**Background**

A builder of assembly machines for small medical devices needs an electric two-axis pick-and-place unit: a horizontal traverse that carries a vertical lift. It moves parts from trays to nests above open product. The machines stand at customers' plants, where fitters have hand tools only. The builder orders 150 units a year.

**Goals**

- Strokes: 200 mm across, 50 mm vertically.
- Load on the lift: 1.5 kg (15 N), gripper included.
- Rated speeds: 800 mm/s across, 600 mm/s vertically.
- Repeatability: ±0.05 mm across, ±0.1 mm vertically.
- Fit for an ISO 14644-1 class 5 room, two shifts a day.
- If power fails at standstill, the load sinks 2 mm at most.
- A full-speed runaway into either end does no damage.
- Either axis can be exchanged on site without measuring its alignment.
- Works cost: €3,800, without drives.

**Constraints**

- Room: 700 mm along the traverse, 420 mm high, 170 mm deep, without loose leads. Mass: 10 kg at most.
- Supply: 48 V and 24 V DC, 94 W of rated power in all. Suction comes through 12 mm and 8 mm tubes.
- Gripper plates have four M5 screws, 50 mm apart vertically and 31 mm across, and two 4 mm dowel holes at opposite corners of a rectangle 32 mm high and 31 mm wide.
- The frame's upper face looks down and has four M5 threads, 48 mm apart along the traverse and 34 mm in depth.
- Its lower pad, 80 x 30 mm, looks up. It has an 8 mm pin at its centre, midway between two M5 clearance holes 50 mm apart. The pin lies 457 mm along from the middle of the four threads and 13 mm further forward; the pad lies 117.5 mm below the upper face. The frame is open behind the unit.
- The maker is a precision milling and grinding shop. No single tool may cost over €5,000, and one fitter builds each unit.

# The design

**What the strokes and speeds ask**

I call the traverse X and the lift Z. To touch 800 mm/s halfway along 200 mm, X must accelerate at 0.8²/0.2 = 3.2 m/s². It moves about 5.5 kg: its own carriage, a bracket, the lift and the load. I allow 6 N for its friction.

Z lifts the load and a carriage of about 0.4 kg, so it holds 1.9 x 9.81 = 19 N. I allow 12 N for friction of seals and guide, still to be measured. To touch 600 mm/s within 50 mm it needs 0.6²/0.05 = 7.2 m/s². That is a short peak, not a normal move.

**Which half of the lift should move**

Z's body stays on X's carriage, and only a small carriage travels down. If the body moved instead, the motor would lift about 3.5 kg, and 34 N of weight plus 12 N of friction would exceed the 42 N that it gives. The leads would flex on both axes too. The motor sits on top and the brake at the bottom.

**Screws rather than belts**

A belt pulley that advances 60 mm a turn is the cheaper drive. On X it would need (5.5 x 3.2 + 6) x 0.06/2π = 0.23 N m, more than a 60 W motor gives continuously, so it would want a reducer. On Z it would need 0.18 N m just to hold the load. A 12 mm lead needs 19 x 0.012/2π = 0.036 N m.

X gets a 12 mm screw with 16 mm lead, and Z a 10 mm screw with 12 mm lead. At 3,000 rpm these give exactly 800 and 600 mm/s.

- **X:** 60 W is 0.191 N m, or 0.191 x 2π x 0.85/0.016 = 64 N. Screw and rotor act like another 1.5 kg, so the move takes 7 x 3.2 + 6 = 28 N.
- **Z:** 30 W is 0.095 N m, or 42 N. I rate the axis at only 24 N continuous and 72 N peak. Screw and rotor act like another 1.4 kg, so touching 600 mm/s upward takes 3.3 x 7.2 + 31 = 55 N. At 0.3 g it takes 41 N and reaches about 380 mm/s.

**A motor without a coupling**

The rotor sits on the screw's own shaft. A coupling and a separate motor bearing would add about 45 mm, and the lift, 388 mm tall from its cable bush to the tie round its coiled brake lead, would pass the 420 mm limit. A preloaded 708 bearing pair locates each screw. The ring that clamps the pair works at an estimated 285 MPa, so it is made of quenched and tempered C45, which yields at 430 MPa; untreated, it would yield at 340. A 696 behind the rotor and a 608 at the far end float. The spring-applied brake holds 0.15 N m, four times the load's torque.

**A guide ground in place**

Two bought 7 mm rails beside the ball nut would need 19 + 2 x 17 = 53 mm between Z's walls instead of 42 mm, and so a wider, heavier lift. Instead, hardened 100Cr6 rails lie in grooves of the base, with matching raceways in the carriage. They are pressed in and staked, and the grooves of a pair are then ground in one holding, which suits this maker's trade.

The hung lift rolls X's carriage with 4.4 x 9.81 x 0.081 = 3.5 N m. Over 60 mm between rows that is 58 N a row, shared by 30 balls. Lift and load also hang to one side of the carriage's middle and twist it with at least 2.4 x 9.81 x 0.076 + 1.5 x 9.81 x 0.103 = 3.3 N m, so the end balls bear more. One contact bears about 720 N; a crash should ask under 290 N, an estimate.

**Keeping dust inside**

Bellows that close to a fifth of their length would add about 50 mm at each end of X, and 618 mm would become 718. A 0.1 mm magnetic steel strip adds nothing. It lies on rubber magnets, rises over the carriage on acetal skids, and is laid down again by a resin guide. Its 35 mm arcs stress it to 193,000 x 0.1/70 = 275 MPa, and full-hard 301 yields only at about 965 MPa. But each pass bends it both ways, so its fatigue life over two shifts a day must be worked out before release. Suction fittings draw on both bodies. Oil-filled pads on the guides and rings on the screws lubricate them.

**Stopping a runaway**

Each end has two urethane buffers, 2 mm beyond the stroke. X brings ½ x 7 x 0.8² = 2.2 J. Its pair should give about 3.2 mm at 1,300 N, and 6 mm is free between carriage cover and motor cover. A motor still pushing at its 192 N peak would add 192 x 0.0032 = 0.6 J, which this estimate has yet to include. Z should give 2.8 of 4.2 mm. Two dowels in each X end block take the blow.

**Bracket and feet**

The bracket is one milled 6061 block, 56 mm deep, pocketed to about 0.5 kg. A welded one would have to be machined on the same two faces afterwards. Four M6 and two 6 mm dowels join it to X; four M5 and two 4 mm dowels carry Z. Fitters reach the M5 screws through its windows. The slots beside the 6 mm dowel holes end 3.3 mm short of them; 2 mm longer, they would leave only 1.3 mm of metal, and 0.9 mm at the holes' chamfered mouths.

The end mount would need a 3.8 kg billet (196 x 99.5 x 72 mm), so it is sand cast in A356 and milled where it mates. The second mount is two plain plates.

**What 150 a year and the tool limit decide**

- Bases, carriages and side covers start as 6063 or 6061 extrusions. Most of the shape comes free, but bases and carriages need hollow dies, whose price is not yet held against the tool limit.
- Return caps, return guides and strip skids are small acetal mouldings, 22 in each unit. Both axes share them, so a few small tools serve.
- X's motor cover is printed in PA12. A mould for a part 116 mm long would strain the tool limit.
- Carriage covers and Z's motor can are laser-cut, folded 304. End blocks are milled 6061.
- Both axes share clamp rings, end bells, encoder parts and bearings.

**Leads and signals**

Each motor has a motor lead and an encoder lead, which leave through a split bush. Finished leads go in and out past open notches. The host carries Z's leads in a loop. The brake has its own 24 V lead. An 850-line disc gives 3,400 counts a turn, or 0.005 mm on X and 0.004 mm on Z. There are no limit switches: each axis homes on its buffers and then finds the index.

**Building and exchanging an axis**

The guides are staked and ground first. The fitter then slides in the carriage and loads the balls. Screw, bearings, rotor and motor-end block follow. The ball nut floats 0.2 mm a side until the bearings hold the screw, and is then tightened through the open far end. Far block, brake, covers and strip come last. On site, an axis comes off its dowels whole with hand tools; the screws between X and its mounts are reached from behind.

**Check against the brief**

- **Strokes:** met, 200 and 50 mm.
- **Load:** to be tested. Lifting 1.5 kg takes 31 N of the motor's 42 N for a moment; a whole cycle heats it like a steady 22 N, and Z is rated at 24 N.
- **Speeds:** met as ratings. Z touches 600 mm/s only at peak thrust; everyday moves reach about 380.
- **Repeatability, class 5 and two-shift duty:** to be tested.
- **Power failure:** about 1 mm of sinking by calculation, if the brake closes in 15 ms; to be tested.
- **Runaway:** to be tested; both axes have buffer travel left by estimate.
- **Exchange:** met in layout, by dowels between the axes' bodies, bracket and mounts; how closely they repeat is to be tested.
- **Room:** met, 618 x 388 x 150 mm of 700 x 420 x 170 mm, over bushes and the coiled brake lead with its tie.
- **Mass:** met by estimate, 8.7 of 10 kg; to be weighed.
- **Supply:** met on rated power, 60 + 30 + 4 = 94 W, with nothing spare; losses and peaks come on top.
- **Suction, gripper and frame:** met, with fittings for 12 and 8 mm tubes; M5 threads at 50 x 31 mm and 4 mm dowels at 32 x 31 mm; and feet with holes at 48 x 34 mm and 50 mm, set 457, 13 and 117.5 mm apart.
- **Cost and tool limit:** not costed. Extrusions, shared parts, the casting and the printed cover serve them, but quotes for the parts and for each die, mould and pattern must settle both.
- **One fitter:** to be tested.

Some weak spots stay open. Three screw heads stand 2.2 mm proud of the lower foot; they clear this pad by 27 mm, but a deeper one would need relief. The motors have no temperature sensor; unless heat runs on both axes show that the drives' current limits protect the windings, the stators need one. The carriages can pinch, so the host must guard them, which the builder has yet to confirm.

**A lift close to its rating**

Lifting at 31 N exceeds Z's 24 N rating, though not its motor's 42 N, but a 50 mm stroke is soon over, and the motor's heat follows the root mean square of a whole cycle. At 0.3 g Z takes 41 and 21 N on the way up, then -3 and 17 N on the way down, for 0.13 s each, and holds 19 N for the 0.5 s of X's traverse. That makes √((0.13 x (41² + 21² + 3² + 17²) + 0.5 x 19²)/1.02) = 22 N.

This is only 8% below the rating and rests on the friction that I allowed. Before Z is released for 1.5 kg, a heat run of this cycle with the can fitted must show that the motor bears it.

design.py (build123d, millimetres) builds the pieces and their assembly, and ends with product, the parts list, where each made piece names the folder of its shop programs. Its other words: bodies: what moves as one, the first standing still; joins: how the copies of a body hold; joints: a tree, each at 0 in the pose drawn; stops: copies that meet at the end of a range; couples: gears, screws, belts and cables; cables: drawn only; order: each copy with the way it comes from, and how far; show: about six seconds of the product at work; stands: false if it is held, hung or bolted down; mounted: what a wall, door or bench holds; bends: pressed aside as the other moves; in_place: wound, tied or threaded where it sits; yearly: how many are made in a year; spec: the ratings, loads, sizes and flows of such a product; drives: what moves each axis; tools: tool points with their payload; unit: two parts of one bought reducer or screw. Part 1 of 3:

FILE: design.py
"""Two-axis pick and place: a 200 mm ball-screw traverse (X) carries a 50 mm braked lift (Z) on a pocketed bracket.

A slider's pieces have x across it, y up from its base and z along its screw, toward the motor.
Strips and covers lie flat instead: x along the screw, z up.
"""
import math
from dataclasses import dataclass
from types import SimpleNamespace as Sizes

from build123d import *


# ---------------------------------------------------------------- sizes that both sliders share
OVERTRAVEL = 2  # from each end of the stroke to the buffers
BUFFER_L, STUD_D, STUD_L = 19, 5, 5
SLIP = 0.04  # off a spigot that slides in
DOWEL_GRIP, RESIN_GRIP, RUBBER_GRIP = 0.02, 0.1, 0.4  # interference of a dowel in its undersize reamed hole; of a resin ring; of rubber
RAIL_GRIP, SLEEVE_GRIP, SKID_GRIP = 0.03, 0.07, 0.06  # of a rail in its groove; of a sleeve in a return cap; of a skid in its pocket
LOOSE = 0.3  # play beside a sawn end or in a moulded seat
LEAD_IN = 0.4
SLOT_MORE = 2  # of two dowels one goes into a hole and one into a slot, so much longer than wide, that points at the hole
RELIEF = {3: 1.5, 5: 2.5}  # under a thin cover or seat the thread starts so deep, so that the screw stretches over more than its diameter
GATE_ROOM, GATE_W, GATE_H = 0.6, 2.4, 1.7  # a moulding's seat leaves room for the stub of its gate

BALL_D, BALL_PITCH = 3.175, 3.2  # grade 10; each carriage gets the size, in steps of 0.002, that preloads it by 0.004
RAIL_H, RAIL_T, RAIL_GAP, RAIL_SHORT = 6, 3.2, 0.4, 2  # RAIL_GAP: from the ball's centre to a rail's face
RAIL_BEVEL, FURROW_Y = 0.7, 3.7  # two rollers run beside each rail and stake the groove's edges over its bevels
ARCH_R, CONTACT = 0.52 * BALL_D, 45  # Gothic arch: a contact bears 720 N, and a crash at full speed asks under 290
ARCH_OFF = (ARCH_R - BALL_D / 2) * math.sin(math.radians(CONTACT))  # each flank's centre lies so far beyond the ball's, both ways
RUN_IN = (0, 0.25), (2, 0.02), (6, 0)  # a raceway's lead-in and crowning: from its end
WALL_GAP = 0.5  # from the ball's centre to the wall and to the carriage
RETURN_IN, RETURN_D, TURN_BALLS = 7, 3.5, 3  # the return bore lies RETURN_IN inboard
CAP_OUT, CAP_IN, CAP_HALF, CAP_L, CAP_SCREW_Y, CAP_BOSS_D = 0.1, 10.3, 3.5, 6.5, 4.3, 4.8
SCOOP_R = 1.4  # the cap's tongue reaches into the rail's groove and lifts the balls out of it
TURN_R, TURN_W, TURN_PLAY = 2.8, 4.4, 0.05  # the half-round return guide is the inner wall of each turn
LINER_D = 4  # a steel liner takes the wear in each return bore
WIPER_T, WIPER_PRESS = 2, 0.02  # an oil-filled resin pad on each cap presses into the rail's groove
SLEEVE_D, SLEEVE_SINK, CAP_SCREW_L = 3, 2, 16  # two steel sleeves dowel each cap to the carriage and bear its screws
SLEEVE_L = SLEEVE_SINK + CAP_L + WIPER_T
SLEEVE_SLOT = 0.3  # the upper sleeve's seat is so much longer than wide, for the scatter of the moulded cap

MAIN = Sizes(bore=8, d=22, w=7, ring=12.5)  # bearings 708 and 608
REAR = Sizes(bore=6, d=15, w=5, ring=8.9)  # bearing 696
THROAT_D, FAR_THROAT_D = 19.5, 16
RING_SIDE, RING_T, RING_NOSE, RING_R, RING_SCREW_R, RING_SEAT = 27, 5.5, 0.5, 3, 14.5, 30
RING_BORE = 14  # behind its nose the clamp ring closes in round the screw
RING_BAY_D, RING_BAY_DEPTH = 4.6, 2  # the heads of the Z carriage's cap screws enter bays in the clamp ring while the buffers give
STATOR_D, STATOR_BORE, COIL_D, COIL_L, STATOR_BOLT_R = 42, 20, 29, 6, 18
COIL_ROOM_D, COIL_ROOM_L, MOTOR_TAIL = 30, 7, 10
FLUTE_D = 14  # two flutes beside the X stator's seat let the tap's holder down to the bolt holes
ROTOR_D, SPACER_D, KEY_W, KEY_L = 19, 11, 2, 16  # key DIN 6885 A 2 x 2 x 16
NUT_FLANGE_T, LUBRICATOR_L, FLOOR_GRIP = 6, 6, 4
NUT_FLOAT = 0.4  # the ball nut's flange faces the far end, and is screwed down once the motor's bearings hold the screw
BELL_W, BELL_H, BELL_T, BELL_R, BELL_SPIGOT, BELL_BORE = 54, 46, 6, 3, 3, 11.5
BELL_SCREW, WAVE_T, SHIM_T = (23.5, 9), 0.5, 0.8  # the shim is chosen to suit the bearings' widths
BOARD_W, BOARD_H, BOARD_T, BOARD_R, BOARD_BORE, BOARD_SCREW = 40, 44, 1.6, 2, 16, (16, 18)
BOSS_D, BOSS_H, COLLAR_D, COLLAR_H = 6, 3, 15.8, 4  # the end bell's collar centres the board and shuts its bore
LEAD_AT, LEAD_HOLE_D, LEAD_SLOT_W = (-8.5, -15.5), 6.5, 5.8  # the motor's lead is laid in from the edge, plug and all
SENSOR_AT, SENSOR, SOCKET_AT, SOCKET = (0, 11.5), (4, 3.4, 1), (3, -18), (13.3, 4.3, 7.3)
HUB_L, HUB_D, HUB_FLANGE_D, HUB_FLANGE_AT, HUB_FLANGE_T = 13, 8.5, 14, 8, 1.5
GAP_SHIM_T = 1  # under the hub; chosen from 0.1 to 1.5 by feeler gauge, so that the disc runs 0.9 over the sensor
DISC_D, DISC_T, SHAFT_TAIL = 26, 1, 4.5
DOME_R, DOME_WALL, DOME_SKIRT, DOME_H, DOME_LOBE, DOME_EAR = 14.8, 1.2, 5, 12.2, (20.4, 16.8), (5.4, 2)  # the encoder's cap
CABLE_D, CORE_D, BUSH_DROP, BUSH_PITCH, BUSH_SLEEVE, BUSH_L = 5.5, 1, 12, 7, (17, 12), 12
BUSH_HOLE, BUSH_R, BUSH_LIP, BUSH_IN = (29, 14), 3, 1.2, 1.5  # a booted plug passes beside the other lead

STRIP_T, STRIP_R, STRIP_FLAT = 0.1, 35, 0.5  # the strip rises over the carriage in two arcs, at 275 MPa
SKID_W, SKID_FLAT, SKID_ARC, SKID_R, SKID_SINK, SKID_RISE = 12, 3.5, 5.5, 2, 1.8, 1.2  # resin skids hold it off the carriage
CREST_IN, TONGUE_L = 7, 12  # it starts to fall so far inside the carriage's end, under a curved tongue of the strip guide
SHEET_T, SHEET_R = 0.8, 0.8
GUIDE_T, GUIDE_RIM, GUIDE_LIFT, GUIDE_R = 2.5, 2.5, 0.5, 3.5
PAD_PLAY, PAD_R = 0.3, 1.5
LIP_PLAY = 1  # from a side cover's lip to the ridge that carries the strip's clamp

# ---------------------------------------------------------------- the two sliders
X = Sizes(
    name="X", index=0, start=5, length=510, half=45, top=52, sole=40, step=22.5, wall_out=43, wall_top=34,
    stroke=200, home=322, from_home=5, lead=16, speed=800, thrust=64, watts=60,
    floor=10, axis=33.5, race=30, race_y=19, row=96, belly=10.7, body_top=48.8, body_half=29.5,
    screw_d=12, nut_d=24, nut_l=34, flange=(30, 30), nut_screw=(11.25, 11.25), skids=(8, -8),
    buffer=(22.5, 40.5), buffer_d=13, shore=90,
    stack=35, stator_at=43, clock=-45, bolt_clock=-55, floor_screw_x=21, floor_screws=(46, 402, 468),
    slot=17, lip=2.5, magnet=(18.6, 3, 1.2), side_screw_y=29.5, side_screws=(21, 499), strip_w=45,
    clamp=(22, 44, 2), clamp_back=9.5, clamp_at=(13, 420.5), clamp_x=13, clamp_m=4, clamp_screw_l=8,
    bridge=(52.8, 57), pad_x=30, pad_w=12, pad_top=72, pads=((-35, 14), (0, 14), (35, 14)), tool_z=35, tool_m=6,
    hood=(148, 88, 16.5), hood_top=69.5, hood_screws=(-17.5, 17.5), hood_m=3, dowels=((30, 0), (-30, 0)), dowel_d=6, dowel_l=20,
)
Z = Sizes(
    name="Z", index=1, start=0, length=197, half=29, top=43, sole=28, step=20.5, wall_out=26.5, wall_top=29,
    stroke=50, home=123.5, from_home=2, lead=12, speed=600, thrust=24, watts=30,
    floor=8.5, axis=27, race=20.5, race_y=16, row=64, belly=9.2, body_top=40.3, body_half=24,
    screw_d=10, nut_d=19, nut_l=30, flange=(20, 26.5), nut_screw=(7.25, 10.5), skids=(0,),
    buffer=(19, 35.2), buffer_d=8, shore=95,
    stack=20, stator_at=79.5, clock=0, bolt_clock=0, floor_screw_x=16, floor_screws=(10, 187),
    slot=8, lip=2, magnet=(8.9, 2, 1), side_screw_y=24.8, side_screws=(9.5, 187.5), strip_w=22,
    clamp=(9, 22, 1), clamp_back=3.8, clamp_at=(4, 193), clamp_x=4.5, clamp_m=3, clamp_screw_l=6,
    bridge=(43.7, 46.7), pad_x=15.5, pad_w=8, pad_top=53.5, pads=((-20.5, 19), (20.5, 19)), tool_z=25, tool_m=5,
    hood=(115, 58, 7), hood_top=51.5, hood_screws=(0,), hood_m=2.5, dowels=((15.5, -16), (-15.5, 16)), dowel_d=4, dowel_l=10,
)
BOTH = X, Z
for s in BOTH:
    s.end = s.start + s.length
    s.place = s.home - s.from_home  # the carriage's middle
    s.near = s.home + s.row / 2 + OVERTRAVEL + BUFFER_L  # face of the motor-end block
    s.far = s.home - s.stroke - s.row / 2 - OVERTRAVEL - BUFFER_L  # face of the far block
    s.ends = [-s.from_home - OVERTRAVEL, s.stroke - s.from_home + OVERTRAVEL]
    s.wall_in = s.race + WALL_GAP
    s.lubricator_at = s.nut_l + LOOSE - s.row / 2  # shut in behind the ball nut
    s.crest, s.rise = s.row / 2 - CREST_IN, s.bridge[1] + SKID_RISE - s.top  # half the length of the strip's crest, and its height
    s.rail_at, s.rail_l = (s.near + s.far) / 2, s.near - s.far - 2 * RAIL_SHORT
    s.motor_l = s.stator_at + s.stack + MOTOR_TAIL  # from that face to the end bell
    s.rail_top = s.hood_top - SHEET_T - GUIDE_T
    s.strip_from, s.strip_to = s.clamp_at[0] - s.clamp_back, s.clamp_at[1] + s.clamp_back

X_VOIDS, X_VOID_Y, X_VOID_H = ((0, 26), (32.5, 9), (-32.5, 9)), 5, 4.5  # middle and width of the floor's hollows
X_SOLE_H, X_SOLE_RISE, T_SLOT_Y = 2, 4, 13
T_SLOT = Sizes(mouth=4.3, lip=1.8, w=7.3, deep=4.3, entry=11)  # for M4 square nuts DIN 562, which go in at the rear
X_END_T, X_END_LOW, X_END_R, X_END_EDGE, X_END_SCREWS, X_END_SINK, X_END_NOTCH = 5, 1, 3, 2, ((39.5, 29), (34, 12)), 3, 6.5
X_LUG_L, X_LUG_H, X_FAR_L, X_FAR_TOP = 15, 8, 28, 47.5
X_FAR_DOWELS, X_DOWEL_IN, PUNCH_D = 32, 7, 3  # two dowels set each end block and take the buffers' blow; a punch drives them out
X_WING, X_WING_Y, X_CROWN_AT, X_CROWN_Y, X_NOTCH_X = 36, 35, 40, 57, 37
X_MOUNT_SCREWS, X_MOUNT_DOWELS = (20, 95, 383, 423), (62, 412)  # the second pair of dowels runs on into the motor housing
COWL_AT, COWL_H, COWL_WALL, COWL_R, COWL_EDGE = 404, 17, 2.5, 5, 3.5
COWL_FOOT, COWL_CROWN = (0, 0.3, 114.5, 116.5, 42.5), (4.5, 6, 113.5, 116, 39.5)  # front at the side and middle, back likewise, half width
COWL_SCREW, COWL_SEAT, COWL_BOSS_D, COWL_LUG, COWL_LUG_Y = (419, 29.5), 12.5, 8, (8, 10, 9), 47
X_PORT, X_PORT_D = (41.8, 215.5), 8  # suction port: height and place
TIE_AT, TIE = (40, 404), (13, 13, 7)  # anchor for a cable tie

Z_VOID = 14, 3
Z_SOLE_H, Z_SOLE_RISE = 3, 4  # the reference band along the base's sides
Z_BAND, Z_TAB, Z_GROOVE = (21, 28.8), 2, (1.8, 0.9)  # the side covers' screw band, and its tab in the housing
Z_SHELF, Z_SHELF_Y, NOSE_R = 26, (30, 40.5), 3.2
Z_HOUSING_L, Z_HOUSING_Y, Z_SLOPE, Z_BEVEL, Z_HOUSING_BORE = 52, (2.5, 51), (7, 13), 2, 36
Z_FLANGE_T, Z_FLANGE_H, Z_SPIGOT, Z_BARREL, Z_MOUNT_SCREW, Z_MOUNT_GRIP = 10, 48, 2, (55.5, 46), 18.5, 14.5
CAN_H, CAN_L, STANDOFF_L = 48.5, 63.5, 30
STANDOFF_STUD = 5  # it ends inside the end bell, short of the motor mount's face
BRAKE_BOX, BRAKE_BOX_Y, BRAKE_BOX_L, BRAKE_CAP_L, BRAKE_BEVEL = (55, 42), 28, 31.5, 10, 1.5
BRAKE_ROOM_D, BRAKE_ROOM_W, BRAKE_WALL, BRAKE_CAP_SCREW, BRAKE_CAP_ROOM = 36, 42, 4, (22.5, 15), 6  # wider at the brake's screws
BRAKE = Sizes(d=34, bore=12, magnet=12, armature=2, disc=3, plate=2, disc_d=21, hub_d=10, hub_l=12.5, screw_r=13.5, flat=2.5, hub_at=12)
BRAKE_LEAD_D, BRAKE_LEAD_AT, GROMMET_D = 3.5, 14, 6
BRAKE_TONGUE = 5.8, 1.8  # of the cap; it shuts the slot along which the brake's lead goes in
COIL_AT, COIL_TURN, COIL_SIZE, COIL_PITCH = (259.5, 217), 24, (15, 19), 3.8  # the brake's lead lies coiled on its housing
Z_PORT, Z_PORT_D, Z_PORT_L = (35.5, 30), 5, 5
Z_SPARE_PORT, Z_TIE_AT = (35.5, 170), (-18, 50)  # a plugged second port; a tie anchor on the base's back
Z_FIX_X, Z_FIX_Y, Z_FIX_DOWELS = 13, (10, 100), (45, 75)  # where the bracket takes the Z base

# ---------------------------------------------------------------- bracket and mounts, in the product's axes
BRACKET_X, BRACKET_Y, BRACKET_H, BRACKET_TIP = (-49, 43), (-37, 37), 56, (-41.5, 109)
BRACKET_WALL, WINDOW, WINDOW_R, STRUT_W, TRIANGLE_Y = 9.5, (72.5, 44.6), 6, 10.5, 37.5
BRACKET_SEAT, SLOT_X, SLOT_L, SLOT_W, BRACKET_TAPS = 30, 17, 21.4, 10.5, ((-37, 97), (25, 45))
POCKET_Z, POCKET_R, SIDE_WINDOW = (7, 49), 10.5, (46, 42)
EAR_W, EAR_T, EAR_Z, POST_D, POST_L = 7.5, 6, (2, 54), 6.8, 19
POSTS = (-26, 50), (-26, 20), (46.7, 50), (46.7, 28), (46.7, 6)
Z_END_Y = 188  # the Z base's far end

PLATE_T, PLATE_HALF, PLATE_R, PLATE_END, NOTCH_R = 8, 41, 71, 110, 7
FOOT_X, FOOT_Y, FOOT_H, FOOT_HOLES, FOOT_HOLE_Z = (-86, -25), (-58.5, -49), 72, (48, 34), 37
WEB_T, WEB_END, WEB_R, DRAFT, CAST_R, CAST_STOCK = 20, 15, 48, 1, 3, 2
SHOE_X, SHOE_W, SHOE_Y, STAND_T, STAND_H = 401.5, 60, (-41, 49), 10, 65
STAND_HOLE_Z, STAND_PITCH, STAND_SCREW_PITCH = 50, 50, 20

X.at = Pos(0, 0, PLATE_T) * Location(Plane.YZ)
BRACKET_AT = Pos(X.place, 0, PLATE_T + X.pad_top)
Z.at = BRACKET_AT * Location(Plane((BRACKET_X[0], Z_END_Y, BRACKET_H / 2), x_dir=(0, 0, 1), z_dir=(0, -1, 0)))
FLAT = Location(Plane((0, 0, 0), x_dir=(0, 0, 1), z_dir=(0, 1, 0)))  # lays a flat piece along a slider

# ---------------------------------------------------------------- holes
PITCH = {2: 0.4, 2.5: 0.45, 3: 0.5, 4: 0.7, 5: 0.8, 6: 1}
CLEARANCE = {2: 2.2, 2.5: 2.9, 3: 3.4, 4: 4.5, 5: 5.5, 6: 6.6}
COUNTERBORE = {3: 6, 4: 8, 5: 9.5, 6: 10.5}
PX, MX, PY, MY, PZ, MZ = (1, 0, 0), (-1, 0, 0), (0, 1, 0), (0, -1, 0), (0, 0, 1), (0, 0, -1)
UP, DOWN = (Align.CENTER, Align.CENTER, Align.MIN), (Align.CENTER, Align.CENTER, Align.MAX)


@dataclass
class Holes:
    """Like holes that start at points and run along one direction."""
    points: list
    along: tuple
    d: float
    depth: float
    through: bool = False
    m: float = 0  # thread size
    thread: float = 0  # thread depth
    fit: bool = False  # reamed or bored H7
    head: float = 0  # counterbore or countersink
    sink: float = 0
    cone: bool = False
    point: bool = False  # ends in the drill's point
    slot: tuple = ()  # drawn out to a slot: the way from one end's centre to the other's

    def mouths(self):
        return [Location(Plane(p, z_dir=self.along)) for p in self.points]

    def seats(self):
        """Where the screws' heads bear."""
        return [m * Pos(0, 0, 0 if self.cone else self.sink) * Rot(180, 0, 0) for m in self.mouths()]


def tapped(points, along, m, grip, through=False, relieved=False):
    """Thread for a screw that goes grip deep, or right through a wall of that thickness."""
    spare, mouth = 0 if through else 2 * PITCH[m], dict(head=CLEARANCE[m], sink=RELIEF[m]) if relieved else {}
    return Holes(points, along, round(m - PITCH[m], 2), grip + 2 * spare, through, m, grip + spare, **mouth)


def clear(points, along, m, wall, sink=0):
    return Holes(points, along, CLEARANCE[m], wall, True, head=COUNTERBORE[m] if sink else 0, sink=sink)


def reamed(points, along, d, depth, through=False):
    return Holes(points, along, d, depth, through, fit=True)


def hole_and_slot(name, points, along, d, depth, through=False):
    """For two dowels that stand fast in the mating piece."""
    hole, slot = points
    toward = tuple((Vector(hole) - Vector(slot)).normalized() * SLOT_MORE)
    return {f"{name} hole": reamed([hole], along, d, depth, through), f"{name} slot": Holes([slot], along, d, depth, through, fit=True, slot=toward)}


def cut_slots(h):
    for p in h.points:
        with BuildSketch() as plan:
            SlotCenterToCenter(Vector(h.slot).length, h.d)
        with BuildSketch() as mouth:
            SlotCenterToCenter(Vector(h.slot).length, h.d + 2 * LEAD_IN)
        face = Plane(p, x_dir=h.slot, z_dir=h.along)
        extrude(face * plan.sketch, h.depth, mode=Mode.SUBTRACT)
        if h.fit:
            extrude(face * mouth.sketch, LEAD_IN, taper=45, mode=Mode.SUBTRACT)


def drill(table):
    """Cuts a table of holes into the part that is being built."""
    for h in table.values():
        if h.slot:
            cut_slots(h)
            continue
        with Locations(*h.mouths()):
            Cylinder(h.d / 2, h.depth, align=UP, mode=Mode.SUBTRACT)
            if h.thread:
                Cylinder(h.m / 2, h.thread, align=UP, mode=Mode.SUBTRACT)
            if h.cone:
                Cone(h.head / 2, h.d / 2, (h.head - h.d) / 2, align=UP, mode=Mode.SUBTRACT)
            elif h.head:
                Cylinder(h.head / 2, h.sink, align=UP, mode=Mode.SUBTRACT)
            if h.point:
                with Locations((0, 0, h.depth)):
                    Cone(h.d / 2, 0, 0.3 * h.d, align=UP, mode=Mode.SUBTRACT)
            if h.fit:
                Cone(h.d / 2 + LEAD_IN, h.d / 2, LEAD_IN, align=UP, mode=Mode.SUBTRACT)
            if h.fit and not h.through and h.d < 11:  # the drill goes deeper than the reamer
                Cylinder(h.d / 2 - 0.1, h.depth + 0.6, align=UP, mode=Mode.SUBTRACT)


def pair(x, y, z):
    return [(x, y, z), (-x, y, z)]


def four(size, y, z):
    return [(a * size[0], y + b * size[1], z) for a in (1, -1) for b in (1, -1)]


def around(r, count, start, y, z):
    turns = [math.radians(start + k * 360 / count) for k in range(count)]
    return [(round(r * math.cos(t), 3), y + round(r * math.sin(t), 3), z) for t in turns]


def outline(corners, both_sides=False):
    """A sketch through corners (x, y) or (x, y, radius); both_sides mirrors them about x = 0."""
    if both_sides:
        corners = corners + [(-c[0], *c[1:]) for c in reversed(corners)]
    if sum(a[0] * b[1] - b[0] * a[1] for a, b in zip(corners, corners[1:] + corners[:1])) < 0:
        corners = corners[::-1]
    with BuildSketch() as sketch:
        Polygon(*[c[:2] for c in corners], align=None)
        for x, y, r in (c for c in corners if len(c) == 3):
            fillet(sketch.vertices().sort_by_distance((x, y, 0))[0], r)
    return sketch.sketch


def turned(corners):
    """A solid of revolution about z through corners (r, z)."""
    with BuildPart() as part:
        revolve(Plane.XZ * outline(corners), Axis.Z)
    return part.part


def tube(bore, d, length, edge=0.3):
    a, b = bore / 2, d / 2
    return turned([(a + edge, 0), (b - edge, 0), (b, edge), (b, length - edge), (b - edge, length), (a + edge, length), (a, length - edge), (a, edge)])


# ---------------------------------------------------------------- bases and side covers
def base_section(s, stock=0):
    """The extrusion; stock is left for milling on the sole, the floor and the walls, and in the rail grooves."""
    root, low, high = s.race + RAIL_GAP + RAIL_T - stock, s.race_y - RAIL_H / 2 + stock, s.race_y + RAIL_H / 2 - stock
    if s is X:
        lip, back = s.half - T_SLOT.lip, s.half - T_SLOT.lip - T_SLOT.deep
        slot = [(s.half, -T_SLOT.mouth / 2), (lip, -T_SLOT.mouth / 2), (lip, -T_SLOT.w / 2), (back, -T_SLOT.w / 2)]
        side = [(s.sole, X_SOLE_H), (s.half, X_SOLE_RISE)] + [(x, T_SLOT_Y + y) for x, y in slot] + [(x, T_SLOT_Y - y) for x, y in slot[::-1]]
    else:
        side = [(s.sole, Z_SOLE_H), (s.half, Z_SOLE_RISE)]
    inner = s.wall_in - stock
    wall = [(s.half, s.step), (s.wall_out, s.step), (s.wall_out, s.wall_top), (s.wall_in + 1.5, s.wall_top), (inner, s.wall_top - 1.5 - stock)]
    groove = [(inner, high), (root, high), (root, low), (inner, low), (inner, s.floor + stock)]
    with BuildSketch() as sketch:
        add(outline([(s.sole, -stock)] + side + wall + groove, both_sides=True))
        if s is X:
            for x, width in X_VOIDS:
                with Locations((x, X_VOID_Y)):
                    RectangleRounded(width, X_VOID_H, 1.5, mode=Mode.SUBTRACT)
        else:
            with Locations((0, s.floor / 2)):
                SlotOverall(*Z_VOID, mode=Mode.SUBTRACT)
    return sketch.sketch


def base_holes(s):
    rows = lambda x, places: [p for z in places for p in pair(x, 0, z - s.start)]
    table = {"blocks": clear(rows(s.floor_screw_x, s.floor_screws), PY, 4, s.floor, s.floor - FLOOR_GRIP)}
    for side, way in ((1, MX), (-1, PX)):
        points = [(side * s.wall_out, s.side_screw_y, z - s.start) for z in s.side_screws]
        table[f"side {side}"] = tapped(points, way, 3, 6, relieved=True) if s is X else tapped(points, way, 3, s.wall_out - s.wall_in, True)
    if s is X:
        table["mounts"] = tapped(rows(s.floor_screw_x, X_MOUNT_SCREWS), PY, 5, s.floor, True, relieved=True)
        table["dowels"] = reamed(rows(s.floor_screw_x, X_MOUNT_DOWELS[:1]), PY, 4 - DOWEL_GRIP, 6)
        table["block dowels"] = reamed([p for z in (X_FAR_DOWELS, X_MOUNT_DOWELS[1]) for p in pair(s.floor_screw_x, s.floor, z - s.start)], MY, 4 - DOWEL_GRIP, s.floor, True)
        for name, z, way in (("front", 0, PZ), ("rear", s.length, MZ)):
            table[name] = tapped([p for x, y in X_END_SCREWS for p in pair(x, y, z)], way, 3, 6, relieved=True)
    else:
        table["mounts"] = tapped(rows(Z_FIX_X, [Z_END_Y - y for y in Z_FIX_Y]), PY, 5, s.floor, True)
        table["dowels"] = reamed([(Z_FIX_X, 0, Z_END_Y - y) for y in Z_FIX_DOWELS], PY, 4 - DOWEL_GRIP, 6)
    return table


def base_blank(s):
    with BuildPart() as part:
        extrude(base_section(s), s.length, dir=PZ)
        for side in (1, -1) if s is X else ():  # entries for the nuts
            with BuildSketch(Plane.YZ.offset(side * s.half)):
                with Locations((T_SLOT_Y, s.length)):
                    RectangleRounded(T_SLOT.w, 2 * T_SLOT.entry, 2)
            extrude(amount=-side * T_SLOT.lip, mode=Mode.SUBTRACT)
        drill(base_holes(s))
    return part.part


def race_places(s, z, inward=False):
    return [Pos(side * s.race, s.race_y, z) * Rot(0, 0, 0 if (side > 0) != inward else 180) for side in (1, -1)]


def staked(blank, places, length):
    """The groove's edges are rolled over each rail's bevels; the metal comes out of the rollers' furrows."""
    edge, lip = RAIL_H / 2, RAIL_GAP + RAIL_BEVEL - WALL_GAP
    deep = lip / math.sqrt(2)
    with BuildPart() as part:
        add(blank)
        for place in places:
            for k in (1, -1):
                extrude(place * outline([(WALL_GAP, k * edge), (WALL_GAP + lip, k * edge), (WALL_GAP, k * (edge - lip))]), length / 2, both=True)
                furrow = [(WALL_GAP, k * FURROW_Y - deep), (WALL_GAP + deep, k * FURROW_Y), (WALL_GAP, k * FURROW_Y + deep)]
                extrude(place * outline(furrow), length / 2, both=True, mode=Mode.SUBTRACT)
    return part.part


def base(s):
    return staked(base_blank(s), race_places(s, s.rail_at - s.start), s.rail_l)


def make_x_base():
    return base(X)


def make_z_base():
    return base(Z)


def side_cover_section(s, side):
    at, width, deep = s.magnet
    top = [(s.half, s.top, 1.5), (at + width + 0.1, s.top), (at + width + 0.1, s.top - deep), (at - 0.1, s.top - deep), (at - 0.1, s.top), (s.slot, s.top)]
    under = [(s.slot, s.top - s.lip), (s.half - 2, s.top - s.lip)]
    if s is X:
        y = s.side_screw_y
        band = [(s.wall_out, s.step + 0.3), (s.half, s.step + 0.3), (s.half, y - 0.8), (s.half - 0.7, y), (s.half, y + 0.8)]
    else:
        (low, high), (wide, sunk) = Z_BAND, Z_GROOVE
        band = [(s.half - 2, high + 2.5), (s.wall_out, high + 2), (s.wall_out, low), (s.half, low), (s.half, high),
                (s.half - sunk, high + wide / 2), (s.half, high + wide)]
    return outline([(side * c[0], *c[1:]) for c in band + top + under])


def side_cover_holes(s, side):
    way, wall = (-side, 0, 0), s.half - s.wall_out
    points = [(side * s.half, s.side_screw_y, z - s.start) for z in s.side_screws]
    if s is X:
        table = {"screws": clear(points, way, 3, wall), "cowl": clear([(side * COWL_SCREW[1], s.top, COWL_SCREW[0] - s.start)], MY, 3, s.lip)}
        if side < 0:
            table["port"] = Holes([(-s.half, X_PORT[0], X_PORT[1] - s.start)], way, X_PORT_D + 0.5, wall, True)
    else:
        table = {"screws": Holes(points, way, CLEARANCE[3], wall, True, head=6.3, cone=True)}
        if side < 0:
            table["ports"] = tapped([(-s.half, *p) for p in (Z_PORT, Z_SPARE_PORT)], way, Z_PORT_D, 2, True)
    return table


def side_cover_end(s):
    return s.length + (Z_TAB - LOOSE if s is Z else -LOOSE)


def side_cover(s, side):
    with BuildPart() as part:
        extrude(Pos(0, 0, LOOSE) * side_cover_section(s, side), side_cover_end(s) - LOOSE, dir=PZ)
        if s is X:  # the top flange makes way for the motor
            begin = s.near + X_CROWN_AT - s.start - 0.5
            with BuildSketch(Plane.XZ.offset(-s.top)):
                with Locations((0, begin + s.length / 2)):
                    RectangleRounded(2 * X_NOTCH_X, s.length, 4)
            extrude(amount=s.lip, mode=Mode.SUBTRACT)
        else:  # only the screw band runs on into the housing
            with Locations((0, Z_BAND[1] + s.top / 2, s.length - LOOSE)):
                Box(3 * s.half, s.top, Z_TAB, align=UP, mode=Mode.SUBTRACT)
        drill(side_cover_holes(s, side))
    return part.part


def make_x_side_cover_back():
    return side_cover(X, 1)


def make_x_side_cover_front():
    return side_cover(X, -1)


def make_z_side_cover_upper():
    return side_cover(Z, 1)


def make_z_side_cover_lower():
    return side_cover(Z, -1)


# ---------------------------------------------------------------- ball guide
def arch(more=0):
    """The ball groove's section, that much wider. The balls run on x = 0, y = 0."""
    with BuildSketch() as sketch:
        for side, mode in ((1, Mode.ADD), (-1, Mode.INTERSECT)):
            with Locations(Pos(-ARCH_OFF, side * ARCH_OFF) * Rot(0, 0, 180)):
                Circle(ARCH_R + more, mode=mode)
    return sketch.sketch


def rail_section(more=0):
    """Its back edges lead it into its groove; its front edges are bevelled for the staking."""
    half, back = (RAIL_H + RAIL_GRIP) / 2, RAIL_GAP + RAIL_T
    upper = [(back, half - 0.3), (back - 0.3, half), (RAIL_GAP + RAIL_BEVEL, half), (RAIL_GAP, half - RAIL_BEVEL)]
    with BuildSketch() as sketch:
        add(outline(upper + [(x, -y) for x, y in reversed(upper)]))
        add(arch(more), mode=Mode.SUBTRACT)
    return sketch.sketch


def rail(length):
    """A hardened rail. Both of a pair are pressed in and staked, and their grooves then ground in one holding, parallel within 0.003."""
    with BuildPart() as part:
        extrude(rail_section(), length / 2, both=True)
    return part.part


def raceway_stations(length):
    """(z, how much wider the groove is), from end to end."""
    half = [(length / 2 - inside, more) for inside, more in RUN_IN]
    return [(-z, more) for z, more in half] + half[::-1]


def raceway(length):
    """The carriage's rail, staked and ground likewise. It is crowned, so that the balls come under load gradually."""
    with BuildPart() as part:
        loft([Pos(0, 0, z) * rail_section(more) for z, more in raceway_stations(length)], ruled=True)
    return part.part


def make_x_rail():
    return rail(X.rail_l)


def make_z_rail():
    return rail(Z.rail_l)


def make_x_raceway():
    return raceway(X.row)


def make_z_raceway():
    return raceway(Z.row)


def cap_outline(tongue=None):
    """Of a return cap and what lies on it; a tongue is the section of what reaches into the rail's groove."""
    with BuildSketch() as plan:
        with Locations(((CAP_IN - CAP_OUT) / 2, 0)):
            Rectangle(CAP_IN + CAP_OUT, 2 * CAP_HALF)
        with Locations((RETURN_IN, 0)):
            SlotCenterToCenter(2 * CAP_SCREW_Y, CAP_BOSS_D, rotation=90)
        fillet([v for v in plan.vertices() if abs(abs(v.Y) - CAP_HALF) < 0.01 and 0 < v.X < CAP_IN - 0.5], 0.5)
        if tongue:
            add(tongue)
    return plan.sketch


def cap_holes(d, top):
    return {"screws": Holes([(RETURN_IN, y, top) for y in (CAP_SCREW_Y, -CAP_SCREW_Y)], MZ, d, top, True)}


def return_cap_body():
    with BuildSketch() as scoop:
        Circle(SCOOP_R)
    with BuildPart() as part:
        extrude(cap_outline(scoop.sketch), CAP_L, taper=DRAFT)
    return part.part


def make_return_cap():
    """Turns the balls from the rail (x = 0) into the return bore, round the return guide."""
    middle, r = RETURN_IN / 2, RETURN_D / 2
    with BuildPart() as part:
        add(return_cap_body())
        with BuildSketch():
            with BuildLine():
                Polyline((0, -r), (middle, -r - 0.1), (middle, r + 0.1), (0, r))
                ThreePointArc((0, r), (-r, 0), (0, -r))
            make_face()
        revolve(axis=Axis((middle, 0, 0), PY), revolution_arc=180, mode=Mode.SUBTRACT)
        with Locations((middle, 0, 0)):
            Cylinder(TURN_R + TURN_PLAY, TURN_W + 2 * TURN_PLAY, rotation=(90, 0, 0), mode=Mode.SUBTRACT)
            Box(GATE_W, TURN_W + 2 * GATE_ROOM, GATE_H, align=UP, mode=Mode.SUBTRACT)  # for the guide's gate, either way round
        drill(cap_holes(SLEEVE_D - DOWEL_GRIP - SLEEVE_GRIP, CAP_L))
    return part.part


def make_return_guide():
    """Lies in the cap, with its flat on the carriage; x = 0 is the turn's axis."""
    with BuildPart() as part:
        with BuildSketch():
            Rectangle(TURN_R, TURN_W, align=(Align.MAX, Align.CENTER))
            with Locations(Pos(-RETURN_IN / 2, 0) * Rot(0, 0, 180)):
                Circle(RETURN_D / 2, mode=Mode.SUBTRACT)
        revolve(axis=Axis.Y, revolution_arc=180)
    return part.part


def make_cap_plate():
    """Its screws draw it down on the sleeves; it holds the lubricator on the cap, and the cap on the carriage."""
    with BuildPart() as part:
        extrude(cap_outline(), SHEET_T)
        drill(cap_holes(CLEARANCE[2], SHEET_T))
    return part.part


def skid_plan(more=0):
    """x = 0 lies under the end of the strip's crest."""
    with BuildSketch() as sketch:
        with Locations(((SKID_ARC - SKID_FLAT) / 2, 0)):
            RectangleRounded(SKID_FLAT + SKID_ARC + more, SKID_W + more, SKID_R + more / 2)
    return sketch.sketch


def skid_pocket():
    """A bay at the inner end takes the stub of the skid's gate."""
    with BuildSketch() as sketch:
        add(skid_plan())
        with Locations((SKID_R / 2 - SKID_FLAT, 0)):
            Circle(SKID_R)
    return sketch.sketch


def skid_places(s):
    """On the carriage, at the floors of their pockets."""
    return [Pos(x, s.bridge[1] - SKID_SINK, end * s.crest) * FLAT * Rot(0, 0, turn) for end, turn in ((1, 0), (-1, 180)) for x in s.skids]


def make_strip_skid():
    """Its top has the strip's radius; the strip's edges run clear of it."""
    high, run = SKID_SINK + SKID_RISE, SKID_ARC + 1
    with BuildPart() as part:
        extrude(skid_plan(SKID_GRIP), high)
        with BuildSketch(Plane.XZ):
            with BuildLine():
                fall = JernArc((0, high), (1, 0), STRIP_R, -math.degrees(run / STRIP_R))
                Polyline(fall @ 1, (run, high + 1), (0, high + 1), (0, high))
            make_face()
        extrude(amount=SKID_W, both=True, mode=Mode.SUBTRACT)
    return part.part


def carriage_section(s, stock=0):
    """The extrusion; stock is left in the raceway grooves and on the pads."""
    face, root = s.race - WALL_GAP, s.race - RAIL_GAP - RAIL_T + stock
    low, high = s.race_y - RAIL_H / 2 + stock, s.race_y + RAIL_H / 2 - stock
    neck, inner, outer = s.slot - 0.7, s.pad_x - s.pad_w / 2, s.pad_x + s.pad_w / 2
    shelf = [(face, Z_SHELF_Y[0]), (s.body_half, Z_SHELF_Y[0])] if s is Z else []
    corners = [(face, s.belly), (face, low), (root, low), (root, high), (face, high), *shelf, (s.body_half, s.body_top, 1.5), (neck, s.body_top),
               (neck, s.bridge[0]), (outer, s.bridge[0]), (outer, s.pad_top + stock), (inner, s.pad_top + stock), (inner, s.bridge[1])]
    with BuildSketch() as sketch:
        add(outline(corners, both_sides=True))
        with Locations((0, s.axis)):
            Circle(s.screw_d / 2 + 2, mode=Mode.SUBTRACT)
    return sketch.sketch


def carriage_holes(s):
    end, table = s.row / 2, {}
    table["nut seat"] = reamed([(0, s.axis, -end)], PZ, s.nut_d + NUT_FLOAT, s.nut_l + LOOSE)
    table["lubricator"] = reamed([(0, s.axis, -end)], PZ, s.nut_d, end + s.lubricator_at + LUBRICATOR_L)
    table["nut"] = tapped(four(s.nut_screw, s.axis, -end), PZ, 3, 6)
    for z, way in ((end, MZ), (-end, PZ)):
        points = four((s.race - RETURN_IN, CAP_SCREW_Y), s.race_y, z)
        table[f"caps {way[2]}"] = tapped(points, way, 2, CAP_SCREW_L - SHEET_T - WIPER_T - CAP_L)
        table[f"sleeve seats {way[2]}"] = Holes(points[1::2], way, SLEEVE_D, SLEEVE_SINK)
        table[f"sleeve slots {way[2]}"] = Holes(points[::2], way, SLEEVE_D, SLEEVE_SINK, slot=(0, SLEEVE_SLOT, 0))
        table[f"liners {way[2]}"] = Holes(pair(s.race - RETURN_IN, s.race_y, z), way, LINER_D + 0.1, end)
    points = [p for z in (s.tool_z, -s.tool_z) for p in pair(s.pad_x, s.pad_top, z)]
    table["tool"] = tapped(points, MY, s.tool_m, 10) if s is X else tapped(points, MY, s.tool_m, s.pad_top - s.bridge[0], True)
    table["dowels"] = reamed([(x, s.pad_top, z) for x, z in s.dowels], MY, s.dowel_d - DOWEL_GRIP, s.dowel_l / 2 + 0.5)
    points = [p for z in s.hood_screws for p in pair(s.pad_x, s.rail_top, z)]
    table["hood"] = tapped(points, MY, s.hood_m, 5) if s is X else tapped(points, MY, s.hood_m, s.rail_top - s.bridge[0], True)
    return table


def pads(s, play=0):
    """The carriage's mounting pads, lying flat."""
    with BuildSketch() as sketch:
        for at, length in s.pads:
            with Locations((at, s.pad_x), (at, -s.pad_x)):
                RectangleRounded(length + 2 * play, s.pad_w + 2 * play, PAD_R + play)
    return sketch.sketch


def carriage_blank(s):
    with BuildPart() as part:
        extrude(carriage_section(s), s.row / 2, both=True)
        with BuildSketch(Plane(FLAT).offset(s.rail_top)):
            Rectangle(s.row, 2 * s.half)
            add(pads(s), mode=Mode.SUBTRACT)
        extrude(amount=s.pad_top - s.rail_top, mode=Mode.SUBTRACT)
        for place in skid_places(s):
            extrude(place * skid_pocket(), SKID_SINK, mode=Mode.SUBTRACT)
        drill(carriage_holes(s))
    return part.part


def carriage(s):
    return staked(carriage_blank(s), race_places(s, 0, inward=True), s.row)


def make_x_carriage():
    return carriage(X)


def make_z_carriage():
    return carriage(Z)


# ---------------------------------------------------------------- end blocks: z = 0 is the face toward the carriage
def clamp_taps(s, z):
    return tapped(pair(s.clamp_x, s.top, z), MY, s.clamp_m, s.clamp_screw_l - s.clamp[2])


def floor_taps(s, places):
    return tapped([p for z in places for p in pair(s.floor_screw_x, s.floor, z)], PY, 4, 12 - FLOOR_GRIP)


def ring_screws(s, z):
    return around(RING_SCREW_R, 4, s.clock + 45, s.axis, z)


def stator_bolts(s, y, z):
    return around(STATOR_BOLT_R, 2, s.bolt_clock, y, z)


def near_block_holes(s):
    return {
        "bearings": reamed([(0, s.axis, 0)], PZ, MAIN.d, 2 * MAIN.w),
        "throat": Holes([(0, s.axis, 0)], PZ, THROAT_D, RING_SEAT, True),
        "ring": clear(ring_screws(s, 0), PZ, 3, RING_SEAT),
        "buffers": reamed(pair(*s.buffer, 0), PZ, STUD_D, STUD_L + 1),
        "floor": floor_taps(s, [z - s.near for z in s.floor_screws[1:]]),
    }


def far_block_holes(s, length):
    return {
        "bearing": reamed([(0, s.axis, 0)], MZ, MAIN.d, MAIN.w + 1),
        "throat": Holes([(0, s.axis, 0)], MZ, FAR_THROAT_D, length, True),
        "buffers": reamed(pair(*s.buffer, 0), MZ, STUD_D, STUD_L + 1),
        "floor": floor_taps(s, [s.floor_screws[0] - s.far]),
    }


def x_block_dowels(z, top):
    punch = Holes(pair(X.floor_screw_x, top, z), MY, PUNCH_D, top - X.floor - X_DOWEL_IN, True)
    return hole_and_slot("dowel", pair(X.floor_screw_x, X.floor, z), PY, 4, X_DOWEL_IN + 1) | {"punch": punch}


def x_motor_housing_holes():
    s, back = X, X.motor_l
    return near_block_holes(s) | x_block_dowels(X_MOUNT_DOWELS[1] - s.near, s.top - s.lip) | {
        "flutes": Holes(stator_bolts(s, s.axis, back), MZ, FLUTE_D, back - s.stator_at),
        "stator": reamed([(0, s.axis, back)], MZ, STATOR_D, back - s.stator_at),
        "throat": Holes([(0, s.axis, 0)], PZ, THROAT_D, s.stator_at - COIL_ROOM_L, True),
        "ring heads": Holes(ring_screws(s, s.stator_at), MZ, COUNTERBORE[3], s.stator_at - RING_SEAT),
        "bolts": tapped(stator_bolts(s, s.axis, s.stator_at), MZ, 3, 5),
        "bell": tapped(four(BELL_SCREW, s.axis, back), MZ, 3, 6),
        "clamp": clamp_taps(s, s.clamp_at[1] - s.near),
        "cowl": tapped(pair(COWL_SCREW[1], s.top - s.lip, COWL_SCREW[0] - s.near), MY, 3, 5),
    }


def make_x_motor_housing():
    s, half = X, X.wall_in - SLIP
    wing = [(half, s.floor, 1), (half, X_WING_Y), (X_WING, X_WING_Y), (X_WING, s.top - s.lip)]
    with BuildPart() as part:
        extrude(outline(wing + [(s.slot - LIP_PLAY, s.top - s.lip), (s.slot - LIP_PLAY, s.top)], both_sides=True), s.motor_l, dir=PZ)
        with Locations((0, (X_CROWN_Y + s.axis) / 2, X_CROWN_AT)):
            Box(BELL_W + 2, X_CROWN_Y - s.axis, s.motor_l - X_CROWN_AT, align=UP)
        with Locations((0, s.axis, s.stator_at)):
            Cylinder(COIL_ROOM_D / 2, COIL_ROOM_L, align=DOWN, mode=Mode.SUBTRACT)
        drill(x_motor_housing_holes())
    return part.part


def x_far_block_holes():
    return far_block_holes(X, X_FAR_L) | x_block_dowels(X_FAR_DOWELS - X.far, X_FAR_TOP)


def make_x_far_block():
    half = X.wall_in - SLIP
    with BuildPart() as part:
        extrude(outline([(half, X.floor, 1), (half, X_FAR_TOP, 3)], both_sides=True), X_FAR_L, dir=MZ)
        drill(x_far_block_holes())
    return part.part


def x_end_holes(front):
    """z = 0 lies on the base's end."""
    way, z = (PZ, -X_END_T) if front else (MZ, X_END_T)
    upper, lower = X_END_SCREWS
    table = {"upper": clear(pair(*upper, z), way, 3, X_END_T), "lower": clear(pair(*lower, z), way, 3, X_END_T, X_END_SINK)}
    if front:
        return table | {"clamp": tapped(pair(X.clamp_x, X.top, X.clamp_at[0] - X.start), MY, X.clamp_m, X_LUG_H, True)}
    return table | {"cowl": clear([(0, COWL_LUG_Y, z)], way, 3, X_END_T)}


def bush_hole(more=0):
    with BuildSketch() as sketch:
        RectangleRounded(BUSH_HOLE[0] + 2 * more, BUSH_HOLE[1] + 2 * more, BUSH_R + more)
    return sketch.sketch


def x_end_cover(front):
    out = -1 if front else 1
    with BuildPart() as part:
        extrude(outline([(X.half, X_END_LOW, 2 * X_END_R), (X.half, X.top, X_END_R)], both_sides=True), X_END_T, dir=(0, 0, out))
        fillet(part.faces().sort_by(Axis.Z)[0 if front else -1].edges(), X_END_EDGE)
        with BuildSketch(Plane.XY.offset(out * X_END_T)):  # the upper screws lie in notches
            with Locations(*[p[:2] for p in pair(X_END_SCREWS[0][0] + 5, X_END_SCREWS[0][1], 0)]):
                SlotCenterToCenter(10, X_END_NOTCH)
        extrude(amount=-out * X_END_SINK, mode=Mode.SUBTRACT)
        if front:  # the lug takes the strip's clamp
            with BuildSketch():
                with Locations((0, X.top - X_LUG_H / 2)):
                    Rectangle(2 * X.slot - 0.4, X_LUG_H)
            extrude(amount=X_LUG_L)
        else:
            extrude(Pos(0, X.axis - BUSH_DROP) * bush_hole(), X_END_T, mode=Mode.SUBTRACT)
        drill(x_end_holes(front))
    return part.part


def make_x_front_cover():
    return x_end_cover(True)


def make_x_rear_cover():
    return x_end_cover(False)


def cowl_outline(sizes, inset=0):
    front, front_mid, back, back_mid, half = (v + inset * k for v, k in zip(sizes, (1, 1, -1, -1, -1)))
    with BuildSketch() as sketch:
        with BuildLine():
            ThreePointArc((front, half), (front_mid, 0), (front, -half))
            Line((front, -half), (back, -half))
            ThreePointArc((back, -half), (back_mid, 0), (back, half))
            Line((back, half), (front, half))
        make_face()
        fillet(sketch.vertices(), COWL_R - inset)
    return sketch.sketch


def cowl_holes():
    points = [(COWL_SCREW[0] - COWL_AT, y, COWL_H) for y in (COWL_SCREW[1], -COWL_SCREW[1])]
    return {"screws": Holes(points, MZ, CLEARANCE[3], COWL_H, True, head=COWL_BOSS_D, sink=COWL_H - COWL_SEAT),
            "rear": Holes([(X.end - COWL_AT, 0, COWL_LUG_Y - X.top)], MX, 2.3, COWL_LUG[0], True)}


def make_x_motor_cover():
    with BuildPart() as part:
        loft([cowl_outline(COWL_FOOT), Pos(0, 0, COWL_H) * cowl_outline(COWL_CROWN)])
        fillet(part.edges().group_by(Axis.Z)[-1], COWL_EDGE)
        loft([cowl_outline(COWL_FOOT, COWL_WALL), Pos(0, 0, COWL_H - COWL_WALL) * cowl_outline(COWL_CROWN, COWL_WALL)], mode=Mode.SUBTRACT)
        with Locations(*[(x, y, 0) for x, y, _ in cowl_holes()["screws"].points]):
            Cylinder(COWL_BOSS_D / 2 + 2, COWL_H - 2, align=UP)
        with Locations((X.end - COWL_AT - COWL_LUG[0] / 2, 0, -COWL_LUG[2])):  # lug for the rear screw
            Box(COWL_LUG[0], COWL_LUG[1], COWL_LUG[2] + COWL_H - 2, align=UP)
        Box(4 * COWL_WALL, X.strip_w + 1, 0.8, mode=Mode.SUBTRACT)  # the strip passes under the front wall
        drill(cowl_holes())
    return part.part


def z_nose_section():
    """The part of a Z end housing that lies between the base's walls."""
    half, (low, high) = Z.wall_in - SLIP, Z_SHELF_Y
    return outline([(half, Z.floor, 1), (half, low, NOSE_R), (Z_SHELF, low), (Z_SHELF, high), (Z.slot - LIP_PLAY, high), (Z.slot - LIP_PLAY, Z.top)], both_sides=True)


def screw_tips(z):
    """Room for the tips of the side covers' screws."""
    return {f"tip {side}": Holes([(side * (Z.wall_in - SLIP), Z.side_screw_y, z)], (-side, 0, 0), CLEARANCE[3], 2, point=True) for side in (1, -1)}


def z_bearing_housing_holes():
    back = Z.end - Z.near + Z_HOUSING_L
    return near_block_holes(Z) | screw_tips(Z.side_screws[1] - Z.near) | {
        "pilot": reamed([(0, Z.axis, back)], MZ, STATOR_D, Z_SPIGOT + 0.5),
        "mount": tapped(four((Z_MOUNT_SCREW, Z_MOUNT_SCREW), Z.axis, back), MZ, 3, 5.5),
        "clamp": tapped(pair(Z.clamp_x, Z.top, Z.clamp_at[1] - Z.near), MY, Z.clamp_m, 8.5, True),
    }

def make_z_bearing_housing():
    nose, (low, high), (drop, run) = Z.end - Z.near, Z_HOUSING_Y, Z_SLOPE
    section = [(Z.half - 1, low), (Z.half, low + 1), (Z.half, high - Z_BEVEL), (Z.half - Z_BEVEL, high)]
    with BuildPart() as part:
        extrude(Pos(0, 0, nose) * outline(section, both_sides=True), Z_HOUSING_L, dir=PZ)
        extrude(Plane.YZ * outline([(high - drop, nose), (high, nose + run), (high, nose)]), Z.half, both=True, mode=Mode.SUBTRACT)
        extrude(z_nose_section(), nose, dir=PZ)
        with BuildSketch(Plane.XY.offset(nose)):  # notches for the side covers' tabs
            with Locations(*[p[:2] for p in pair(Z.half + 2, sum(Z_BAND) / 2, 0)]):
                RectangleRounded(2 * (Z.half - Z.wall_out + 2.6), Z_BAND[1] - Z_BAND[0] + 1, 1.6)
        extrude(amount=Z_TAB + 0.3, mode=Mode.SUBTRACT)
        with Locations((0, Z.axis, RING_SEAT)):
            Cylinder(Z_HOUSING_BORE / 2, Z_HOUSING_L, align=UP, mode=Mode.SUBTRACT)
        drill(z_bearing_housing_holes())
    return part.part


Z_MOUNT_AT = Z.end + Z_HOUSING_L
Z_MOUNT_L = Z.near + Z.motor_l - Z_MOUNT_AT


def z_motor_mount_holes():
    shoulder = Z.near + Z.stator_at - Z_MOUNT_AT
    return {
        "stator": reamed([(0, 0, Z_MOUNT_L)], MZ, STATOR_D, Z_MOUNT_L - shoulder),
        "bolts": tapped(stator_bolts(Z, 0, -Z_SPIGOT), PZ, 3, shoulder + Z_SPIGOT, True),
        "bell": tapped(four(BELL_SCREW, 0, Z_MOUNT_L), MZ, 3, 6),
        "screws": clear(four((Z_MOUNT_SCREW, Z_MOUNT_SCREW), 0, Z_MOUNT_L), MZ, 3, Z_MOUNT_L, Z_MOUNT_L - Z_MOUNT_GRIP),
    }


def spigot(length):
    r = (STATOR_D - SLIP) / 2
    return turned([(0, 0), (r, 0), (r, LEAD_IN - length), (r - LEAD_IN, -length), (0, -length)])


def make_z_motor_mount():
    with BuildPart() as part:
        with BuildSketch():
            RectangleRounded(2 * Z.half, Z_FLANGE_H, 1)
        extrude(amount=Z_FLANGE_T)
        with BuildSketch():
            RectangleRounded(*Z_BARREL, BELL_R)
        extrude(amount=Z_MOUNT_L)
        add(spigot(Z_SPIGOT))
        Cylinder(COIL_ROOM_D / 2, 2 * Z_MOUNT_L, mode=Mode.SUBTRACT)
        drill(z_motor_mount_holes())
    return part.part


BRAKE_BOX_LOW = BRAKE_BOX_Y - BRAKE_BOX[1] / 2
BRAKE_SLOT_DEPTH = Z.axis - BRAKE_ROOM_D / 2 - BRAKE_BOX_LOW + 0.5


def brake_box_section():
    (w, h), c = BRAKE_BOX, BRAKE_BEVEL
    low, high = BRAKE_BOX_LOW, BRAKE_BOX_LOW + h
    return outline([(w / 2 - c, low), (w / 2, low + c), (w / 2, high - c), (w / 2 - c, high)], both_sides=True)


def z_brake_housing_holes():
    wall = Z.far + BRAKE_WALL
    return far_block_holes(Z, wall) | screw_tips(Z.side_screws[0] - Z.far) | {
        "brake": tapped(pair(BRAKE.screw_r, Z.axis, -wall), PZ, 3, 6),
        "cap": tapped(four(BRAKE_CAP_SCREW, BRAKE_BOX_Y, -Z.far - BRAKE_BOX_L), PZ, 3, 6),
        "clamp": clamp_taps(Z, Z.clamp_at[0] - Z.far),
    }


def brake_room():
    with BuildSketch() as sketch:
        with Locations((0, Z.axis)):
            SlotOverall(BRAKE_ROOM_W, BRAKE_ROOM_D)
    return sketch.sketch


def make_z_brake_housing():
    with BuildPart() as part:
        extrude(z_nose_section(), Z.far, dir=MZ)
        extrude(Pos(0, 0, -Z.far) * brake_box_section(), BRAKE_BOX_L, dir=MZ)
        extrude(Pos(0, 0, -Z.far - BRAKE_WALL) * brake_room(), BRAKE_BOX_L, dir=MZ, mode=Mode.SUBTRACT)
        with BuildSketch(Plane.XZ.offset(-BRAKE_BOX_LOW)):  # open to the mouth, so that the brake goes in with its lead on
            with Locations((0, -Z.far - BRAKE_BOX_L)):
                SlotCenterToCenter(2 * (BRAKE_BOX_L - BRAKE_LEAD_AT), GROMMET_D, rotation=90)
        extrude(amount=-BRAKE_SLOT_DEPTH, mode=Mode.SUBTRACT)
        drill(z_brake_housing_holes())
    return part.part


def z_brake_cap_holes():
    return {"screws": clear(four(BRAKE_CAP_SCREW, BRAKE_BOX_Y, -BRAKE_CAP_L), PZ, 3, BRAKE_CAP_L, 4)}


def make_z_brake_cap():
    with BuildPart() as part:
        extrude(brake_box_section(), BRAKE_CAP_L, dir=MZ)
        chamfer(part.faces().sort_by(Axis.Z)[0].edges(), LEAD_IN)
        with Locations((0, Z.axis, 0)):
            Cylinder(BRAKE_ROOM_D / 2, BRAKE_CAP_ROOM, align=DOWN, mode=Mode.SUBTRACT)
        with Locations((0, BRAKE_BOX_LOW + BRAKE_TONGUE[1] / 2, 0)):
            Box(*BRAKE_TONGUE, BRAKE_BOX_L - BRAKE_LEAD_AT - GROMMET_D / 2, align=UP)
        drill(z_brake_cap_holes())
    return part.part


# ---------------------------------------------------------------- motor and encoder
def clamp_ring_holes():
    plate = RING_T - RING_NOSE
    return {"screws": tapped(around(RING_SCREW_R, 4, 45, 0, plate), MZ, 3, plate, True),
            "bore": Holes([(0, 0, RING_T)], MZ, RING_BORE, RING_T, True, head=THROAT_D, sink=RING_NOSE)}


def ring_bays():
    """Two in each side, so that the ring goes on any way round."""
    across, below = Z.race - RETURN_IN, Z.axis - Z.race_y - CAP_SCREW_Y
    with BuildSketch() as sketch:
        with PolarLocations(across, 4):
            with Locations((0, below), (0, -below)):
                Circle(RING_BAY_D / 2)
    return sketch.sketch


def make_clamp_ring():
    """Of C45, quenched and tempered. Only its nose bears, on the outer rings, so that the pair is clamped whatever its width. Its screws are tightened crosswise to 1 N m."""
    with BuildPart() as part:
        with BuildSketch():
            RectangleRounded(RING_SIDE, RING_SIDE, RING_R)
        extrude(amount=RING_T - RING_NOSE)
        Cylinder(MAIN.d / 2 - 0.1, RING_T, align=UP)
        extrude(ring_bays(), RING_BAY_DEPTH, mode=Mode.SUBTRACT)
        drill(clamp_ring_holes())
    return part.part


def end_bell_holes():
    return {
        "bearing": reamed([(0, 0, -BELL_SPIGOT)], PZ, REAR.d, REAR.w + WAVE_T + SHIM_T),
        "shaft": Holes([(0, 0, -BELL_SPIGOT)], PZ, BELL_BORE, BELL_SPIGOT + BELL_T + COLLAR_H, True),
        "screws": clear(four(BELL_SCREW, 0, BELL_T), MZ, 3, BELL_T),
        "standoffs": tapped(pair(BELL_SCREW[0], 0, BELL_T), MZ, 3, BELL_T, True),
        "board": tapped(four(BOARD_SCREW, 0, BELL_T + BOSS_H), MZ, 2.5, 4.4),
    }


def make_end_bell():
    with BuildPart() as part:
        with BuildSketch():
            RectangleRounded(BELL_W, BELL_H, BELL_R)
        extrude(amount=BELL_T)
        add(spigot(BELL_SPIGOT))
        with Locations(*four(BOARD_SCREW, 0, BELL_T)):
            Cylinder(BOSS_D / 2, BOSS_H, align=UP)
        Cylinder(COLLAR_D / 2, BELL_T + COLLAR_H, align=UP)
        with BuildSketch():
            with Locations(LEAD_AT):
                Circle(LEAD_HOLE_D / 2)
                Rectangle(LEAD_SLOT_W, BELL_H, align=(Align.CENTER, Align.MAX))
        extrude(amount=BELL_T, both=True, mode=Mode.SUBTRACT)
        drill(end_bell_holes())
    return part.part


def spacer_length(s):
    return s.stator_at - 2 * MAIN.w


def make_x_rotor_spacer():
    return tube(MAIN.bore + 0.05, SPACER_D, spacer_length(X))


def make_z_rotor_spacer():
    return tube(MAIN.bore + 0.05, SPACER_D, spacer_length(Z))


def make_encoder_hub():
    with BuildPart() as part:
        add(tube(REAR.bore + 0.02, HUB_D, HUB_L))
        with BuildSketch(Plane.XY.offset(HUB_FLANGE_AT)):
            Circle(HUB_FLANGE_D / 2)
            Circle(HUB_D / 2 - 0.5, mode=Mode.SUBTRACT)
        extrude(amount=HUB_FLANGE_T)
    return part.part


def board_holes():
    return {"screws": Holes(four(BOARD_SCREW, 0, BOARD_T), MZ, 2.7, BOARD_T, True),
            "hub": Holes([(0, 0, BOARD_T)], MZ, BOARD_BORE, BOARD_T, True)}


def make_encoder_board():
    with BuildPart() as part:
        with BuildSketch():
            RectangleRounded(BOARD_W, BOARD_H, BOARD_R)
            with Locations((LEAD_AT[0], LEAD_AT[1] - BOARD_H / 2)):  # open to the edge, so that the board comes off the motor's lead
                SlotCenterToCenter(BOARD_H, LEAD_HOLE_D, rotation=90, mode=Mode.SUBTRACT)
        extrude(amount=BOARD_T)
        drill(board_holes())
    return part.part


def encoder_cap_holes():
    """Two of the board's four screws hold the cap too."""
    return {"screws": clear(four(BOARD_SCREW, 0, DOME_EAR[1])[1:3], MZ, 2.5, DOME_EAR[1])}


def dome(wall=0):
    """The encoder cap's outside, or the room so far inside it."""
    r, slant = DOME_R - wall, wall * math.tan(math.radians(22.5))
    with BuildPart() as part:
        add(turned([(0, 0), (r, 0), (r, DOME_SKIRT - slant), (DOME_R - DOME_H + DOME_SKIRT - slant, DOME_H - wall), (0, DOME_H - wall)]))
        Box(DOME_LOBE[0] - wall, DOME_LOBE[1] - 2 * wall, DOME_SKIRT - 1 - wall, align=(Align.MIN, Align.CENTER, Align.MIN))  # over the line driver
    return part.part


def make_encoder_cap():
    """Stands on the board, and shuts disc and sensor off from dust, grease and leads; the socket stays outside."""
    with BuildPart() as part:
        add(dome())
        with BuildSketch():
            SlotCenterPoint((0, 0), encoder_cap_holes()["screws"].points[0][:2], DOME_EAR[0])
        extrude(amount=DOME_EAR[1])
        add(dome(DOME_WALL), mode=Mode.SUBTRACT)
        drill(encoder_cap_holes())
    return part.part


# ---------------------------------------------------------------- sealing strips and sheet covers
def strip_slope(s):
    """The angle, in degrees, at which the strip climbs onto the carriage."""
    reach = 2 * STRIP_R + STRIP_T
    return math.degrees(math.atan2(reach, STRIP_FLAT) - math.asin((reach - s.rise) / math.hypot(reach, STRIP_FLAT)))
